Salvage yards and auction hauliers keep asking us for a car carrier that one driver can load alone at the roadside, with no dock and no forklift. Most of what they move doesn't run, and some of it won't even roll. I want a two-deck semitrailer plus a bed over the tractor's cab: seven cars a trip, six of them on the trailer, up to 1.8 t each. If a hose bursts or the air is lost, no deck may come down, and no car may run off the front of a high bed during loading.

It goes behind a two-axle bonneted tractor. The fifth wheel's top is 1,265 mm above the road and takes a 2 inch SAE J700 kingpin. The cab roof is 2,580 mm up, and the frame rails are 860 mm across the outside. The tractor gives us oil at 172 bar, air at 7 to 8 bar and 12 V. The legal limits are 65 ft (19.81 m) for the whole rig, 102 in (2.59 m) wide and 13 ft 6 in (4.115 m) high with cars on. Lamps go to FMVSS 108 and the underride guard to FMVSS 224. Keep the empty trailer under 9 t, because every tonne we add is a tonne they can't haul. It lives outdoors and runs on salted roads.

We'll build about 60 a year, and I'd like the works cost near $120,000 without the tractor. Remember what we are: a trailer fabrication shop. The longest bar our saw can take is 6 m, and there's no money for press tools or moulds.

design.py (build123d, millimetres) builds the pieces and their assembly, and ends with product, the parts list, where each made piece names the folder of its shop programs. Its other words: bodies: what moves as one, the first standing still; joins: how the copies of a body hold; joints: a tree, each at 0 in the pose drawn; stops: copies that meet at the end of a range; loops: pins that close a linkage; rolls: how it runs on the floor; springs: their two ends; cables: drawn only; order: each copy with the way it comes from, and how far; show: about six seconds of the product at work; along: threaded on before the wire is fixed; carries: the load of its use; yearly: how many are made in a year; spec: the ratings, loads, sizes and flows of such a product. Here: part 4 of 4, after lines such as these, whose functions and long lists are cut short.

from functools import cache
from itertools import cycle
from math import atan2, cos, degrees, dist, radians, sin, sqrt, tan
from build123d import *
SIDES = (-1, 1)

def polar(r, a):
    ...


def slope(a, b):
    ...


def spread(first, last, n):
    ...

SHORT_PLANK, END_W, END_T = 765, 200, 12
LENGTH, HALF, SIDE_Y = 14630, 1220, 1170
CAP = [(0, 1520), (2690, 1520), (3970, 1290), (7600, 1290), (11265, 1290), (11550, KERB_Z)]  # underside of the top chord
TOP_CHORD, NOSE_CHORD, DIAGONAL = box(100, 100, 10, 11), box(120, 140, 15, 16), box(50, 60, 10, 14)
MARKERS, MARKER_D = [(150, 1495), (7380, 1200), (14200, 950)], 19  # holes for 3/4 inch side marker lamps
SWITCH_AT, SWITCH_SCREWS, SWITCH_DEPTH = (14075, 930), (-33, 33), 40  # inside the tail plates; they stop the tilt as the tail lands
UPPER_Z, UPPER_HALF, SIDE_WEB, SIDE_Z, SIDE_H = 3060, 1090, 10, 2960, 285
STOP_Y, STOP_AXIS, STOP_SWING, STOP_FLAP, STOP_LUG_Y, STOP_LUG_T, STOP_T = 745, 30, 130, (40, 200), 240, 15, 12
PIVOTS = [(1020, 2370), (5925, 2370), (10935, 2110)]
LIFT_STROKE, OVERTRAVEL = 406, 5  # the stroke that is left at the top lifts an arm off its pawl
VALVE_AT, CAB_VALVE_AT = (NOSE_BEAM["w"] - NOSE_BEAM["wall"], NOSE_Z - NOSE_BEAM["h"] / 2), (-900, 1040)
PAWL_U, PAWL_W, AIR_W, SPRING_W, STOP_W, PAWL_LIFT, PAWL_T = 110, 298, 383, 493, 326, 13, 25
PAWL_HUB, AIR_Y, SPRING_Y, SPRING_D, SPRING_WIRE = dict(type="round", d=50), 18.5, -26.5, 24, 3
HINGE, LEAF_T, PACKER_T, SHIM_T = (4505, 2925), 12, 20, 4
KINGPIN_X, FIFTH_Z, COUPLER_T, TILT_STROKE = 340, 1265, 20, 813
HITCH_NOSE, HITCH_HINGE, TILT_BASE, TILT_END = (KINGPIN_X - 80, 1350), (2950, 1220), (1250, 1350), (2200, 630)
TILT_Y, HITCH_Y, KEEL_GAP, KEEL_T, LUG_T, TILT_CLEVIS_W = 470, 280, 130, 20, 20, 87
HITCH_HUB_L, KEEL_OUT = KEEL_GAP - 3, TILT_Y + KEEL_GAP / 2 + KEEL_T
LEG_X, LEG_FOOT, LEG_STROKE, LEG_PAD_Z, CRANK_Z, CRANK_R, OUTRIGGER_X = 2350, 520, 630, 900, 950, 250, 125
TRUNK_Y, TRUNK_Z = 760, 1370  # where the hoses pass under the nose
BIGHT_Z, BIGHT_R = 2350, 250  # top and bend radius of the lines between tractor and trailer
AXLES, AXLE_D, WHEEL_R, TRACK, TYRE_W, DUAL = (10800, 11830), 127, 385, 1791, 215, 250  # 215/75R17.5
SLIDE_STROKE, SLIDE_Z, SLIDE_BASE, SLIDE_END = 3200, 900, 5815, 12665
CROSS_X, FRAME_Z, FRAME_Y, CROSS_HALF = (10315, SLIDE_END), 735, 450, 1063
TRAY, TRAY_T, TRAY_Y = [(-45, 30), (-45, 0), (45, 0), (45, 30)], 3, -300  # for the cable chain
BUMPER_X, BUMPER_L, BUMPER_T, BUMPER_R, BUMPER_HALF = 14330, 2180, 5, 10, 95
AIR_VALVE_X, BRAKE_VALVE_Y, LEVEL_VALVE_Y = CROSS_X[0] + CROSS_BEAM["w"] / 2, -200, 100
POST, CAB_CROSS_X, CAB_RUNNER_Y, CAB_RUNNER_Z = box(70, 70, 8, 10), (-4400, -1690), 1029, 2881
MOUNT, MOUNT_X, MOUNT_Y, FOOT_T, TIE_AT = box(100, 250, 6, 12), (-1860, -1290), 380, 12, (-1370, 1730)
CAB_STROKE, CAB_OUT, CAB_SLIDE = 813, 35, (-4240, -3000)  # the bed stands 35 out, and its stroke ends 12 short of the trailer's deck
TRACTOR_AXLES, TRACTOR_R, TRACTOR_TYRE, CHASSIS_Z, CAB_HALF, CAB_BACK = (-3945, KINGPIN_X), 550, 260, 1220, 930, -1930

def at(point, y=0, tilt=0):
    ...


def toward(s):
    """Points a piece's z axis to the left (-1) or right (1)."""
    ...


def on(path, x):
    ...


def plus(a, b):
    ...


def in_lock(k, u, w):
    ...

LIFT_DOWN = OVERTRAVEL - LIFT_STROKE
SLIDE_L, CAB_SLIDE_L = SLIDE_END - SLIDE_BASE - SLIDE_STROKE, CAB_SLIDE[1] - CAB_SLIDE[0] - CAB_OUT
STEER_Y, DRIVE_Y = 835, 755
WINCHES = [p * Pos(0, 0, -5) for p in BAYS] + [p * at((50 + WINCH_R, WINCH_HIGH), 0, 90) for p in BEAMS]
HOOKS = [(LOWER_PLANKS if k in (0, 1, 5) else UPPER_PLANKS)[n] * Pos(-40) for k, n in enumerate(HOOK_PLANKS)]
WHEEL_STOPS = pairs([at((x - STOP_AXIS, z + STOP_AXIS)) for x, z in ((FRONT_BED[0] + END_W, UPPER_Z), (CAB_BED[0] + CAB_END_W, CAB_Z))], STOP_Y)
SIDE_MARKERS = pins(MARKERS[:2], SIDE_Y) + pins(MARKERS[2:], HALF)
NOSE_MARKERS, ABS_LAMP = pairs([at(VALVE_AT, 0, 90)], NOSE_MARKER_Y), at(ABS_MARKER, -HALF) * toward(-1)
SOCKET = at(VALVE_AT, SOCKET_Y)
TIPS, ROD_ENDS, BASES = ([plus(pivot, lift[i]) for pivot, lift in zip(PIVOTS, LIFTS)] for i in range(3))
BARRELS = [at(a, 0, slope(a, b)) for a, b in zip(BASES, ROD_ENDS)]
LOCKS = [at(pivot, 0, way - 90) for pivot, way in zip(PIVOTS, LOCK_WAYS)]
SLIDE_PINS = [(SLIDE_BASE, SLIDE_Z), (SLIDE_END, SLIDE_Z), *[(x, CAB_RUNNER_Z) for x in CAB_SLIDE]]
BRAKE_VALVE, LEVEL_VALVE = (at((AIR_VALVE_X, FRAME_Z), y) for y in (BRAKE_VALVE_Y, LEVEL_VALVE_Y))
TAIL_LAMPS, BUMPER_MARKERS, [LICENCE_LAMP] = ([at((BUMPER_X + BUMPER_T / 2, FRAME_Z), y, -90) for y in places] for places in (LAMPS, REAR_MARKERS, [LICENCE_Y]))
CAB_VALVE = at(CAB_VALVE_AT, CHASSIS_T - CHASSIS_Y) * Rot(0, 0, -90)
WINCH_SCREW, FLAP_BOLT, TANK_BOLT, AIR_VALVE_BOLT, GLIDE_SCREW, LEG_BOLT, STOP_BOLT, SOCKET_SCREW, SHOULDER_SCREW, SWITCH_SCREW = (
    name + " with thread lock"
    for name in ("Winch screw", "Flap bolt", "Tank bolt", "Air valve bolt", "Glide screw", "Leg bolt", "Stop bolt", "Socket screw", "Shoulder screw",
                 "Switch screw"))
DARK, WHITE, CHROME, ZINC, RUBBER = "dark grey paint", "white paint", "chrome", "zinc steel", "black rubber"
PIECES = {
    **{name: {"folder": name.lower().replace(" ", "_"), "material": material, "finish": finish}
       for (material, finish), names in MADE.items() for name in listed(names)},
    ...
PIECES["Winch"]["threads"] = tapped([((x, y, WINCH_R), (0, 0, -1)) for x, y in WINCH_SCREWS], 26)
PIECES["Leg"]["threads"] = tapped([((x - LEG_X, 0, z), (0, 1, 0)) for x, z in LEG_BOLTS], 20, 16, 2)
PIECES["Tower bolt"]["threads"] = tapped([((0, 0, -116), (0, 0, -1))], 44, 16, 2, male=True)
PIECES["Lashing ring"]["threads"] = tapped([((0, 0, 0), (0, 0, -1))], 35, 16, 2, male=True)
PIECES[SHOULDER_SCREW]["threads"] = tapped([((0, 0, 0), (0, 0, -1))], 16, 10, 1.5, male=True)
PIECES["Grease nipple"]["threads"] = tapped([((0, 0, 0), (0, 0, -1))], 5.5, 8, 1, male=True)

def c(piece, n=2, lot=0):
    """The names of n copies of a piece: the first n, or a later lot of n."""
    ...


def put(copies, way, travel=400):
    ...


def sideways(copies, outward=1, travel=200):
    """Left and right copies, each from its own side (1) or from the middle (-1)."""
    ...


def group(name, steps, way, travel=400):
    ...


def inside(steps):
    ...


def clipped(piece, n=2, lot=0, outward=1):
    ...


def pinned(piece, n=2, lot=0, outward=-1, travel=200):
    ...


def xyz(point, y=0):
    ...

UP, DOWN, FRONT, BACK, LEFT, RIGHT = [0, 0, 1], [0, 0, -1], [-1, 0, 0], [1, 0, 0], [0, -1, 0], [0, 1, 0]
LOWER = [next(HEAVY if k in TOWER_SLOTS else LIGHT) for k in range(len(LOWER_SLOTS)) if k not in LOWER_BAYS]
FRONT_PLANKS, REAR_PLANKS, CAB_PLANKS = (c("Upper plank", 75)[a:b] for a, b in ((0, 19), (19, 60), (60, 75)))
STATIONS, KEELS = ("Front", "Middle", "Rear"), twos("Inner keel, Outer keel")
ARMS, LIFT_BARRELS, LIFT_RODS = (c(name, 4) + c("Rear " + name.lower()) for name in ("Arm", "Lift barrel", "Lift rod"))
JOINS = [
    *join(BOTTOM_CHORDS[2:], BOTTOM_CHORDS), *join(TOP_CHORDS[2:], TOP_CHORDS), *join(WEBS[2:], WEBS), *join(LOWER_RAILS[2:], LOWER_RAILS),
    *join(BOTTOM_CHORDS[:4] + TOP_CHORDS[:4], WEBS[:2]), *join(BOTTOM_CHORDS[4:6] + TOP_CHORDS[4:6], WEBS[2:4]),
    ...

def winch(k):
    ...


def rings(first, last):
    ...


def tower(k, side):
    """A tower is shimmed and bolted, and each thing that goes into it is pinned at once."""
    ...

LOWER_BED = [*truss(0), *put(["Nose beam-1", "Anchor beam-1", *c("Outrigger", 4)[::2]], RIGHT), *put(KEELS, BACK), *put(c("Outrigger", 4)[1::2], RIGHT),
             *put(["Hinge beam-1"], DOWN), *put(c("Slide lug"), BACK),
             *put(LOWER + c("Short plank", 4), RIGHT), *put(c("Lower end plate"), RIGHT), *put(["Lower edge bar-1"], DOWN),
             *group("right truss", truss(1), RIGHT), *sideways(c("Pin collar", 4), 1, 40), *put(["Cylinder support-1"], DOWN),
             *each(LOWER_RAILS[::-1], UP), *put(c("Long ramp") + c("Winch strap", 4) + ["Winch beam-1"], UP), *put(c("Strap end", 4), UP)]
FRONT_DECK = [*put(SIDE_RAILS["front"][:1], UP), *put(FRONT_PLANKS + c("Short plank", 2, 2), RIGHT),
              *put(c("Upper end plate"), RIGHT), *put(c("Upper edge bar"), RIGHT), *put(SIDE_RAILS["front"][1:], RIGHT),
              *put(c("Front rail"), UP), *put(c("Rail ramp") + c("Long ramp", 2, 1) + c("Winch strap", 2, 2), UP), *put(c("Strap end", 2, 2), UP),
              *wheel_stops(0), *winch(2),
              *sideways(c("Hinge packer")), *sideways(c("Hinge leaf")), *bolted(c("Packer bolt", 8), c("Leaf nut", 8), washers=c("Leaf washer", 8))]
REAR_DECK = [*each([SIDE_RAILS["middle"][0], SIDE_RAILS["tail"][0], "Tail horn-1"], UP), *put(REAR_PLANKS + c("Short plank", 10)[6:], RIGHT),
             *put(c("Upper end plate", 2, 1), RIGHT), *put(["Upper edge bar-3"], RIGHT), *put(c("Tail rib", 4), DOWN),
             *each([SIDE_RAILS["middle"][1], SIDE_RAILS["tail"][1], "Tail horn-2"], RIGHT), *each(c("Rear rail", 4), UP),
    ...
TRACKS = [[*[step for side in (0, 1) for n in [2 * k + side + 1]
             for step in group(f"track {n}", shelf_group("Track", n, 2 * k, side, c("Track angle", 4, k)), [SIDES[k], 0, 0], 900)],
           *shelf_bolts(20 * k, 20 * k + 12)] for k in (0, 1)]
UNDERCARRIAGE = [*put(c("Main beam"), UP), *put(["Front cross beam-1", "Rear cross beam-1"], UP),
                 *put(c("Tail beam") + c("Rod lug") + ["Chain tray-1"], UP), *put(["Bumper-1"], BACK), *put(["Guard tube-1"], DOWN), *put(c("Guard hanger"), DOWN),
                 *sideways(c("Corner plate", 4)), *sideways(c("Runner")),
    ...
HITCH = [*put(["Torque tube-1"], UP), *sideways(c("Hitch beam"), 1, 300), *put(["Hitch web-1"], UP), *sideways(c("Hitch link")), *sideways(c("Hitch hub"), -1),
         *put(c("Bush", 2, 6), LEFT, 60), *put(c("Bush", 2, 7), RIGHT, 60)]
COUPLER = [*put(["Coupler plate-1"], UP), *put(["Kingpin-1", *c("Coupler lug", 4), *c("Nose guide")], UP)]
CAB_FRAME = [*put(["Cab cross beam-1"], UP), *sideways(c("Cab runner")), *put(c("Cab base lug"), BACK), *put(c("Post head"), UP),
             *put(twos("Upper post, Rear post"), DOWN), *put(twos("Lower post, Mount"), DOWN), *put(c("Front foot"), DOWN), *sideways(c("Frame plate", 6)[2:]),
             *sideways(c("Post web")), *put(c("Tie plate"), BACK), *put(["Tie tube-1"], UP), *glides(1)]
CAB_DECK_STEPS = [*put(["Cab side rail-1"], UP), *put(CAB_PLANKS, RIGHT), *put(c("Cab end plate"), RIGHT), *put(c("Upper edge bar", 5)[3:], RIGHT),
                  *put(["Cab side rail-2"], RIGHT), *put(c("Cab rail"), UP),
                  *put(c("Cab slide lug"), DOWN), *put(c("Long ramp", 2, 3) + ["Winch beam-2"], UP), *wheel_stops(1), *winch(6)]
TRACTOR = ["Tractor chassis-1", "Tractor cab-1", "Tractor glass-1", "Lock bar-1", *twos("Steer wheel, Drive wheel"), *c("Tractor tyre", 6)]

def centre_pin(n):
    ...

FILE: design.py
RIG = [*put(TRACTOR, UP), *group("post beam", put(["Post beam-1"], UP) + put(c("Frame plate"), UP), FRONT), *group("cab frame", CAB_FRAME, UP, 2200),
       *[{"put": c(piece, 4)[k::2], "path": [[0, s * y, 0], [-500, 0, 0]]} for piece, y in (("Frame bolt", 55), ("Frame nut", -110)) for k, s in enumerate(SIDES)],
       *sideways(c("Frame bolt", 12)[4:], 1, 60), *[{"put": c("Frame nut", 12)[4 + k::2], "path": [[0, -s * 150, 0], [0, 0, -700]]} for k, s in enumerate(SIDES)],
       *[{"put": c(piece, 4)[k::2], "path": [[0, 0, z], [0, s * 200, 0]]} for piece, z in (("Foot bolt", 45), ("Foot nut", -30)) for k, s in enumerate(SIDES)],
       *put(["Cab valve-1"], RIGHT, 150), *put(c("Cab valve bolt"), RIGHT, 130), *put(c("Cab valve nut"), LEFT, 40), *put(["Cab barrel-1", "Cab rod-1"], UP),
       *centre_pin(13), *group("over-cab bed", CAB_DECK_STEPS, BACK, 3600), *centre_pin(14)]

TRAILER = [
    *LOWER_BED, *put(["Valve bank-1", "Socket-1"], FRONT), *put(c("Valve bolt") + c(SOCKET_SCREW), FRONT, 130), *put(c("Valve nut"), BACK, 40),
    *rings(0, 8), *sideways(c("Amber marker lamp", 4) + c("Red marker lamp") + ["Amber marker lamp-7"], 1, 80), *put(c("Amber marker lamp", 2, 2), FRONT, 100),
    *winch(0), *winch(1), *winch(5),
    {"put": ["Slide barrel-1", "Slide rod-1"], "path": [[SLIDE_L, 0, 0], [0, 0, -300]]}, *centre_pin(11),
    *[step for k, s in enumerate(SIDES) for step in put([f"Leg-{k + 1}", f"Leg foot-{k + 1}"], DOWN, 900)],
    *sideways(c("Leg washer", 8), -1, 20), *sideways(c(LEG_BOLT, 8), -1, 45),
    *[step for k in range(3) for side in (0, 1) for step in tower(k, side)],
    *clipped("Tower pin", 24), *clipped("Pivot pin", 6), *clipped("Clevis pin", 6), *sideways(c("Grease nipple", 6), 1, 20),
    *group("undercarriage", UNDERCARRIAGE, BACK, 4600), *centre_pin(12), *put(c("Slide stop"), DOWN, 150), *sideways(c(STOP_BOLT, 4), 1, 50),
    *put(c("Tail switch"), DOWN, 150), *sideways(c(SWITCH_SCREW, 4), -1, 60),
    *group("hitch", HITCH + group("coupler", COUPLER, DOWN) + pinned("Clevis pin", 2, 4, -1, 100), DOWN, 900),
    *[step for k in (1, 2) for step in put([f"Tilt barrel-{k}", f"Tilt rod-{k}"], [-1, 0, -1])],
    *sideways(c("Hitch pin", 4), 1, 220), *put(c("Roll pin", 4), FRONT, 100), *pinned("Tilt pin", 2, 0, 1, 120), *sideways(c("Grease nipple", 6, 1), -1, 20),
    *sideways(c("Slider pin", 4)), *put(c("Slider block", 8)[0:2] + c("Slider block", 8)[4:6], LEFT, 80),
    *put(c("Slider block", 8)[2:4] + c("Slider block", 8)[6:], RIGHT, 80), *sideways(c("Slider pin clip", 8), 1, 15),
    *group("upper rear bed", REAR_DECK, UP), *pinned("Clevis pin", 2, 3), *TRACKS[1],
    *group("upper front bed", FRONT_DECK, UP), *pinned("Hinge pin"), *TRACKS[0],
]
ORDER = [*RIG, {"group": "trailer", "steps": TRAILER}, {"put": ["@trailer"], "from": BACK, "travel": 1500, "aside": {"Lock bar-1": [0, -100, 0]}}]


# ---- Motion ----
def with_clips(piece, n=2, lot=0):
    return [copy for part in ("", " shim", " clip") for copy in c(piece + part, n, lot)]


def hinge(name, on, point, y=0, **more):
    return {"name": name, "type": "hinge", "on": on, "moves": name, "at": xyz(point, y), "axis": [0, 1, 0], **more}


def slide(name, on, a, b, y=0, **more):
    return {"name": name, "type": "slide", "on": on, "moves": name, "at": xyz(b, y), "axis": xyz(polar(1, slope(a, b))), **more}


def unlock(station):
    return {f"{station} pawl 1": -PAWL_LIFT, f"{station} pawl 2": PAWL_LIFT}


def others(joint):
    return {name: 0 for name in HELD if name != joint}


HELD = {"tilt": 0, "undercarriage": 0, "Front lift": 0, "Middle lift": 0, "Rear lift": 0}  # a cylinder whose valve is shut stands still
MOVING = {
    "hitch": inside(HITCH), "tilt barrels": c("Tilt barrel"), "tilt": c("Tilt rod") + with_clips("Tilt pin") + c("Grease nipple", 2, 5),
    "left leg": ["Leg foot-1"], "right leg": ["Leg foot-2"],
    "front axle": c("Dual wheel") + c("Tyre", 4), "rear axle": c("Dual wheel", 2, 1) + c("Tyre", 4, 1),
    "steer wheels": c("Steer wheel") + c("Tractor tyre"), "drive wheels": c("Drive wheel") + c("Tractor tyre", 6)[2:],
    **{f"winch {n}": [f"Winch drum-{n}"] for n in range(1, 8)},
    **{f"wheel stop {n + 1}": [flap, *c("Stop ear", 2, n)] for n, flap in enumerate(c("Stop flap", 4))},
    "front sliders": c("Slider block", 4), "rear sliders": c("Slider block", 4, 1),
}
# The tractor's steering and the fifth wheel's rocking are inside bought units
# So is the air springs' travel, 83 mm each way when tilted, with 91 mm of room over the tyres
# In use the lifts, the tilt and the slides are combined, and with the axles forward the tail meets the road at 475 mm of the tilt stroke.
JOINTS = [
    {**hinge("tractor", "coupler", (KINGPIN_X, FIFTH_Z - 50), range=[-90, 90]), "axis": [0, 0, 1]},
    hinge("hitch", "coupler", HITCH_NOSE, -HITCH_Y), hinge("lower bed", "hitch", HITCH_HINGE, -TILT_Y), hinge("tilt barrels", "lower bed", TILT_BASE, -TILT_Y),
    slide("tilt", "tilt barrels", TILT_BASE, TILT_END, -TILT_Y, range=[0, TILT_STROKE], after=others("tilt"), holds_by=["Tilt barrel-1", "Tilt rod-1"]),
    slide("undercarriage", "lower bed", *SLIDE_PINS[:2], range=[-SLIDE_STROKE, 0], after=others("undercarriage"), holds_by=["Slide barrel-1", "Slide rod-1"]),
    # The feet meet the road at 520 mm; the rest of the stroke lifts the nose off the tractor
    *[slide(name, "lower bed", (LEG_X, 1400), (LEG_X, 1000), s * (KEEL_OUT + 67), range=[0, LEG_STROKE], holds_by=[f"Leg-{n}", f"Leg foot-{n}"])
      for name, s, n in zip(("left leg", "right leg"), SIDES, (1, 2))],
    slide("over-cab bed", "tractor", *SLIDE_PINS[2:], range=[-CAB_OUT, CAB_STROKE - CAB_OUT], after=HELD, holds_by=["Cab barrel-1", "Cab rod-1"]),
    *[hinge(name, "undercarriage", (x, WHEEL_R), -TRACK / 2) for name, x in zip(("front axle", "rear axle"), AXLES)],
    *[hinge(name, "tractor", (x, TRACTOR_R), -y) for name, x, y in zip(("steer wheels", "drive wheels"), TRACTOR_AXLES, (STEER_Y, DRIVE_Y))],
]
LOOPS = [{"between": ["tilt", "hitch"], "at": xyz(TILT_END, -TILT_Y), "axis": [0, 1, 0]},
         {"between": ["coupler", "undercarriage"], "type": "slot", "at": [AXLES[1], 0, WHEEL_R],
          "axis": [0, 1, 0], "along": [1, 0, 0]}]
SPRINGS, STOPS = [], [{"joint": "tilt", "at": 0, "between": ["Inner keel-1", "Coupler plate-1"]}]  # on the road the keels lie on the coupler
for k, name in enumerate(STATIONS):
    pawls, air, posts = ([plus(PIVOTS[k], in_lock(k, u * PAWL_U, w)) for u in SIDES] for w in (PAWL_W, AIR_W, SPRING_W))
    unlocked = unlock(name)
    MOVING |= {f"{name} arms": ARMS[2 * k:2 * k + 2] + c("Arm hub", 2, k) + c("Bush", 4, k), f"{name} barrels": LIFT_BARRELS[2 * k:2 * k + 2],
               f"{name} lift": LIFT_RODS[2 * k:2 * k + 2] + with_clips("Clevis pin", 2, k),
               f"{name} air barrels": c("Air barrel", 2, k), f"{name} air rods": c("Air rod", 2, k),
               **{f"{name} pawl {i + 1}": [copy for piece in ("Pawl", "Pawl hub", SHOULDER_SCREW, "Spring post") for copy in c(piece, 2, 2 * k + i)]
                  for i in (0, 1)}}
    MOVING[f"{name} pawl 1"] += c("Lock spring", 2, k)
    JOINTS += [hinge(f"{name} arms", "lower bed", PIVOTS[k], -SIDE_Y), hinge(f"{name} barrels", "lower bed", BASES[k], -SIDE_Y),
               slide(f"{name} lift", f"{name} barrels", BASES[k], ROD_ENDS[k], -SIDE_Y, range=[LIFT_DOWN, OVERTRAVEL],
                     after=others(f"{name} lift") | unlocked, holds_by=[LIFT_BARRELS[2 * k], LIFT_RODS[2 * k]]),
               *[hinge(pawl, "lower bed", p, -SIDE_Y, range=sorted((0, lift)), after=HELD | {other: 0 for other in unlocked if other != pawl})
                 for (pawl, lift), p in zip(unlocked.items(), pawls)],
               hinge(f"{name} air barrels", f"{name} pawl 1", air[0], AIR_Y - SIDE_Y), slide(f"{name} air rods", f"{name} air barrels", *air, AIR_Y - SIDE_Y)]
    LOOPS += [{"between": [f"{name} lift", f"{name} arms"], "at": xyz(ROD_ENDS[k], -SIDE_Y), "axis": [0, 1, 0]},
              {"between": [f"{name} air rods", f"{name} pawl 2"], "at": xyz(air[1], AIR_Y - SIDE_Y), "axis": [0, 1, 0]}]
    SPRINGS += [{"copy": copy, "from": [f"{name} pawl 1", xyz(posts[0], s * SIDE_Y + SPRING_Y)], "to": [f"{name} pawl 2", xyz(posts[1], s * SIDE_Y + SPRING_Y)]}
                for copy, s in zip(c("Lock spring", 2, k), SIDES)]
    STOPS += [{"joint": pawl, "at": value, "between": [f"Pawl-{4 * k + 2 * i + 1}", other]} for i, (pawl, lift) in enumerate(unlocked.items())
              for value, other in ((0, ARMS[2 * k]), (lift, f"Tower pin-{8 * k + 5}"))]
MOVING["Rear arms"] += c("Arm doubler")
for k, arms in enumerate(("Front arms", "Rear arms")):  # the nylon blocks swivel on pins that go with the arms
    MOVING[arms] += c("Slider pin", 2, k) + c("Slider pin clip", 4, k)
JOINTS += [hinge("upper rear bed", "Middle arms", TIPS[1], -SIDE_Y), hinge("upper front bed", "upper rear bed", HINGE, -UPPER_HALF - PACKER_T),
           slide("front sliders", "upper front bed", (0, TIPS[0][1]), TIPS[0], -SIDE_Y),
           slide("rear sliders", "upper rear bed", (0, TIPS[2][1]), TIPS[2], -SIDE_Y)]
LOOPS += [{"between": [sliders, arms], "at": xyz(tip, -SIDE_Y), "axis": [0, 1, 0]}
          for sliders, arms, tip in (("front sliders", "Front arms", TIPS[0]), ("rear sliders", "Rear arms", TIPS[2]))]
WINCH_BEDS = ["lower bed", "lower bed", "upper front bed", "upper rear bed", "upper rear bed", "lower bed", "over-cab bed"]
JOINTS += [hinge(f"winch {k + 1}", bed, (p.position.X, p.position.Z), holds_by=[f"Winch-{k + 1}", f"Winch drum-{k + 1}"])
           for k, (bed, p) in enumerate(zip(WINCH_BEDS, WINCHES))]
for n, p in enumerate(WHEEL_STOPS):
    name, flap = f"wheel stop {n + 1}", f"Stop flap-{n + 1}"
    bed, plank = ("upper front bed", FRONT_PLANKS[0]) if n < 2 else ("over-cab bed", CAB_PLANKS[0])
    JOINTS += [hinge(name, bed, (p.position.X, p.position.Z), p.position.Y - STOP_LUG_Y, range=[-STOP_SWING, 0], after=HELD, holds_by="hand")]
    STOPS += [{"joint": name, "at": 0, "between": [flap, plank]}, {"joint": name, "at": -STOP_SWING, "between": [flap, f"Stop lug-{2 * n + 1}"]}]

# Each carrier takes what its steps put in, less what already belongs to a body above
BODIES = {"coupler": inside(COUPLER) + with_clips("Clevis pin", 2, 4), **MOVING}
for body, copies in {"undercarriage": inside(UNDERCARRIAGE + centre_pin(12)) + ["Slide rod-1"],
                     "upper front bed": inside(FRONT_DECK + TRACKS[0]),
                     "upper rear bed": inside(REAR_DECK + TRACKS[1]) + with_clips("Clevis pin", 2, 3) + with_clips("Hinge pin"),
                     "over-cab bed": inside(CAB_DECK_STEPS + centre_pin(14)) + ["Cab rod-1"], "tractor": inside(RIG), "lower bed": inside(TRAILER)}.items():
    BODIES[body] = [copy for copy in copies if not any(copy in taken for taken in BODIES.values())]


# ---- Ropes, hoses and wires. Hoses and wires are clipped under the decks and the top chords
def line(d, *stretches, finish=RUBBER):
    """A cable through (body, point, point, ...) stretches."""
    points = [(body, Vector(p)) for body, *through in stretches for p in through]
    ways = [(b - a).normalized() for (_, a), (_, b) in zip(points, points[1:])]
    bends = [ways[0], *[u if (b - a).length > (e - b).length else v for u, v, (_, a), (_, b), (_, e) in zip(ways, ways[1:], points, points[1:], points[2:])],
             ways[-1]]
    return {"d": d, "finish": finish, "through": [[body, list(p), list(way)] for (body, p), way in zip(points, bends)]}


def jumper(d, y, *points):
    """Rises from the tractor's outlet to a clamp on the tie tube; from there its bight is free for the whole tilt and a full turn"""
    x, z, cable = TIE_AT[0] + (POST["w"] + d) / 2, BIGHT_Z - BIGHT_R, line(d, (BED, *points))
    bight = [((-1250, CHASSIS_Z), UP), ((x, TIE_AT[1]), UP), ((x, z), UP), ((x + BIGHT_R, BIGHT_Z), BACK), ((x + 2 * BIGHT_R, z), DOWN)]
    return cable | {"through": [["tractor", xyz(p, y), way] for p, way in bight] + cable["through"]}


def spot(place, *xyz_):
    return (place * Pos(*xyz_)).position


def along_truss(x, y):
    return xyz(plus(on(CAP, x), (0, -18)), y)


def to_motor(k, *stretches):
    """The two hoses of a winch."""
    return [line(14, *stretches, (WINCH_BEDS[k], spot(WINCHES[k], *((0, y, -67) if k < 5 else (47, y, -20))))) for y in (275, 295)]


def over_chord(x, s):
    """From the sleeve under the top chord, round its inner face and on to its top, below the reach of the upper deck."""
    z = on(CAP, x)[1] + TOP_CHORD["h"] + 20
    return along_truss(x, s * 1148), along_truss(x, s * 1100), (x, s * 1100, z), (x, s * 1135, z)

def leads(lamp, depth, n, *stretches):
    """The n wires of a lamp, to its back."""
    body = stretches[-1][0]
    return [line(4, *stretches, (body, spot(lamp, u, 0, -depth - 15), spot(lamp, u, 0, -depth))) for u in spread(-5, 5, n)]


BED, VALVE_Z, HOSE_X = "lower bed", VALVE_AT[1], [x + dx for (x, _), dx in zip(PIVOTS, (-320, -320, 140))]
CABLES = [line(9.5, (bed, spot(hook, -17, 0, 8), drum.position + Vector(0, 0, 58 if k < 5 else -58)), finish="steel")
          for k, (bed, drum, hook) in enumerate(zip(WINCH_BEDS, WINCHES, HOOKS))]
CABLES += [jumper(d, y, (-400, y, 1270), (-20, y, VALVE_Z - 30))
           for d, y in ((24, -30), (28, 30), (14, -90), (14, 90))]  # oil out and back, supply and brake air
# A seven-core cable brings 12 V, and the tail, stop and turn circuits, from the tractor's fuses
CABLES += [jumper(14, 145, (-400, 300, 1300), spot(SOCKET, -150, 0, 0), spot(SOCKET, -50, 0, 0)),
           line(14, (BED, spot(SOCKET, -23, -25, 0), (VALVE_AT[0] - 23, 305, VALVE_Z)))]

for s in SIDES:  # a thick line is a sleeve of several hoses and wires
    bends = [x + dx for x, _ in CAP[1:3] for dx in (-100, 100)]
    CABLES += [line(30, (BED, (10, s * 305, VALVE_Z + 15), (-30, s * 420, VALVE_Z + 40), (-30, s * 1100, 1480),
                         *[along_truss(x, s * 1148) for x in (30, *bends, HOSE_X[2])])),
               line(30, (BED, (10, s * 305, VALVE_Z - 25), (-30, s * 420, 1330), (-30, s * TRUNK_Y, 1270),
                         (120, s * TRUNK_Y, 1258), (280, s * TRUNK_Y, TRUNK_Z), (2600, s * TRUNK_Y, TRUNK_Z),
                         *[(x, s * TRUNK_Y, z) for x, z in ((3150, 1170), (3900, 920), (5300, 815), (5900, 815), (6300, 950), (9200, 950))]))]
    for k, name in enumerate(STATIONS):  # hoses and air lines run between the cheeks
        branch, side, way, r = over_chord(HOSE_X[k], s), Pos(0, s * SIDE_Y), 1 if k < 2 else -1, 62 if k < 2 else 73
        floor = branch[-1][2] - PIVOTS[k][1]
        CABLES += [line(12, (BED, *branch), (f"{name} barrels", *[spot(side * BARRELS[k], x, 0, way * z) for z in (port + 35, port)]))
                   for x, port in ((150, r + 30), (500, r - 5))]
        riser = [(100, floor), (150, floor + 50)] if k < 2 else [(-700, floor), (-750, floor + 50), (-750, -420)]
        CABLES += [line(6, (BED, *branch, *[xyz(plus(PIVOTS[k], p), s * 1125) for p in riser], spot(side * LOCKS[k], 0, -s * 45, AIR_W + 75)),
                        (f"{name} air barrels", spot(side * LOCKS[k], 0, AIR_Y, AIR_W + 25)))]
    for x in (260, 1020):
        port = spot(at(TILT_BASE, s * TILT_Y, slope(TILT_BASE, TILT_END)), x, 0, -58)
        CABLES += [line(14, (BED, (port.X, s * TRUNK_Y, TRUNK_Z)), ("tilt barrels", port + Vector(0, s * 130, -25), port))]
    front, middle, rear = SIDE_MARKERS[s > 0::2]
    CABLES += leads(front, 20, 2, (BED, along_truss(MARKERS[0][0] + 100, s * 1148))) + leads(middle, 20, 2, (BED, along_truss(MARKERS[1][0], s * 1148)))
    CABLES += leads(NOSE_MARKERS[s > 0], 20, 2, (BED, (280, s * TRUNK_Y, TRUNK_Z)))
    for lamp in [rear] if s > 0 else [rear, ABS_LAMP]:  # the brake valve switches the ABS lamp
        CABLES += leads(lamp, 20, 2, (BED, (9200, s * TRUNK_Y, 950), (9400, s * 940, 962), (lamp.position.X - 100, s * 940, 962)))
    # The tail switches are in series with the tilt valve's lifting coil
    CABLES += leads(at(SWITCH_AT, s * (HALF - END_T)) * toward(s), SWITCH_DEPTH, 2,
                    (BED, (9200, s * TRUNK_Y, 950), (9400, s * 940, 962), (SWITCH_AT[0] - 100, s * 940, 962)))
CABLES += [line(14, (BED, (x, TRUNK_Y, z), (x, 58, SLIDE_Z))) for x, z in ((5950, 830), (9200, 950))]
CABLES += to_motor(0, (BED, (3200, TRUNK_Y, 1153))) + to_motor(1, (BED, (4250, TRUNK_Y, 894)))
CABLES += to_motor(5, (BED, (0, 290, VALVE_Z + 28), (-30, 290, 1500), (50, 290, 1675), (200, 290, 1675)))
CABLES += [line(24, (BED, *over_chord(6300, 1), (6266, 1140, 1500), (6266, 1140, 2240), (6040, 1140, 2426)),  # up the back of the middle tower
                ("Middle arms", (5850, 1140, 2450), (5360, 1140, 2760)), ("upper rear bed", (5300, 900, 2900), (5270, 400, 2930)))]
CABLES += [hose for k in (2, 3, 4) for hose in to_motor(k, ("upper rear bed", (5270, 400, 2930)))]
CABLES += [line(d, ("tractor", (-1200, y, 1130), spot(CAB_VALVE, -35, u, 90), spot(CAB_VALVE, -35, u, 30)))
           for d, y, u in ((24, -300, -40), (24, -250, 0), (8, -200, 40))]  # oil passes the over-cab valve before it goes on to the trailer; 12 V
CABLES += [line(24, ("tractor", spot(CAB_VALVE, -35, 0, -40), spot(CAB_VALVE, -60, 0, -90), (-1400, 220, 950), (-1450, 220, CHASSIS_Z), (-1760, 280, 1500),
                     (-1760, 790, 2790), (-2000, 150, 2800), (-4100, 150, 2800)))]
CABLES += [line(12, ("tractor", (x, 150, 2800), (x, 45, CAB_RUNNER_Z))) for x in (-4100, -3220)]
CABLES += to_motor(6, ("tractor", (-3600, 150, 2800)),
                   ("over-cab bed", (-4200, 290, 2928), (-4880, 290, 2928), (-4930, 290, 3000), (-4920, 290, 3195), (-4780, 290, 3195)))
# Brake air and lamp wires cross to the undercarriage in a cable chain, which rolls out in its tray; it is drawn as a sleeve
CHAIN_X = 11000
CHAIN_TOP, CHAIN_FOOT = [CHAIN_X - SLIDE_STROKE / 2, TRAY_Y, 950], [CHAIN_X, TRAY_Y, 832]
CABLES += [line(24, (BED, (9200, -TRUNK_Y, 950), (9200, TRAY_Y, 950), CHAIN_TOP)),
           {"d": 36, "finish": "black plastic", "through": [[BED, CHAIN_TOP, BACK], ["undercarriage", CHAIN_FOOT, FRONT]]},
           line(24, ("undercarriage", CHAIN_FOOT, (CHAIN_X - 200, TRAY_Y, 890), (CHAIN_X - 200, -200, 840))),
           line(24, ("undercarriage", (10150, -200, 840), (12860, -200, 840)))]
CABLES += [line(12, ("undercarriage", (x, -200, 840), (x, -200, 803))) for x in (10150, 12860)]
# In the sleeve, supply and brake air and ABS power go to the brake valve, which fills the tanks and feeds the chambers from them;
# the levelling valve feeds the air springs from the tanks
CABLES += [line(d, ("undercarriage", (AIR_VALVE_X + 80, -200, 840), spot(valve, 80, 0, top))) for d, valve, top in ((24, BRAKE_VALVE, 60), (12, LEVEL_VALVE, 25))]
CABLES += [line(12, ("undercarriage", (x + 150, -200, 840), (x + 150, y, WHEEL_R + 80))) for x in AXLES for y in (-200, 200)]
CABLES += [line(10, ("undercarriage", (x + 320, -200, 840), (x + 320, s * (FRAME_Y - 135), WHEEL_R + 190))) for x in AXLES for s in SIDES]
CABLES += [wire for lamps, depth, n in ((TAIL_LAMPS, 35, 3), ([*BUMPER_MARKERS, LICENCE_LAMP], 20, 2)) for lamp in lamps
           for wire in leads(lamp, depth, n, ("undercarriage", (12860, -200, 840), (BUMPER_X - 200, -200, 840), (BUMPER_X - 200, lamp.position.Y, 830)))]

LOADING = {**HELD, "undercarriage": 10 - SLIDE_STROKE}
product = {
    "name": "Car carrier semitrailer", "yearly": 60, "pieces": PIECES, "bodies": BODIES, "joins": JOINS, "joints": JOINTS, "loops": LOOPS, "stops": STOPS,
    "springs": SPRINGS, "cables": CABLES, "order": ORDER,
    "rolls": {"along": FRONT, "wheels": [["front axle", "Tyre-1"], ["rear axle", "Tyre-5"], ["steer wheels", "Tractor tyre-1"],
                                         ["drive wheels", "Tractor tyre-3"]]},
    "carries": [{"on": [planks_[a], planks_[b]], "newtons": 18000}
                for planks_, a, b in ((LOWER, 2, 13), (LOWER, 21, 33), (LOWER, 43, 55), (FRONT_PLANKS, 3, 15),
                                      (REAR_PLANKS, 4, 16), (REAR_PLANKS, 25, 37), (CAB_PLANKS, 1, 13))],
    "show": [{"move": {"roll": 600}, "seconds": 1}, {"move": LOADING, "seconds": 1.5}, {"move": {**LOADING, "tilt": 470, **unlock("Rear")}, "seconds": 1.5},
             {"move": {**LOADING, "tilt": 470, "Rear lift": LIFT_DOWN + 1}, "seconds": 2},
             {"move": {"winch 5": 360, "wheel stop 1": -STOP_SWING, "wheel stop 2": -STOP_SWING}, "seconds": 0.7}],
    "spec": {"size": [19530, 2533, 3245], "use": "vehicle, outdoor",
             "work": [{"drive": "Rear lift", "by": "fluid", "out": "Rear arms", "travel": 68, "newtons": 39e6, "rated": 218000},
                      {"drive": "undercarriage", "by": "fluid", "out": "undercarriage", "travel": SLIDE_STROKE, "newtons": 30000, "rated": 62000}]},
}
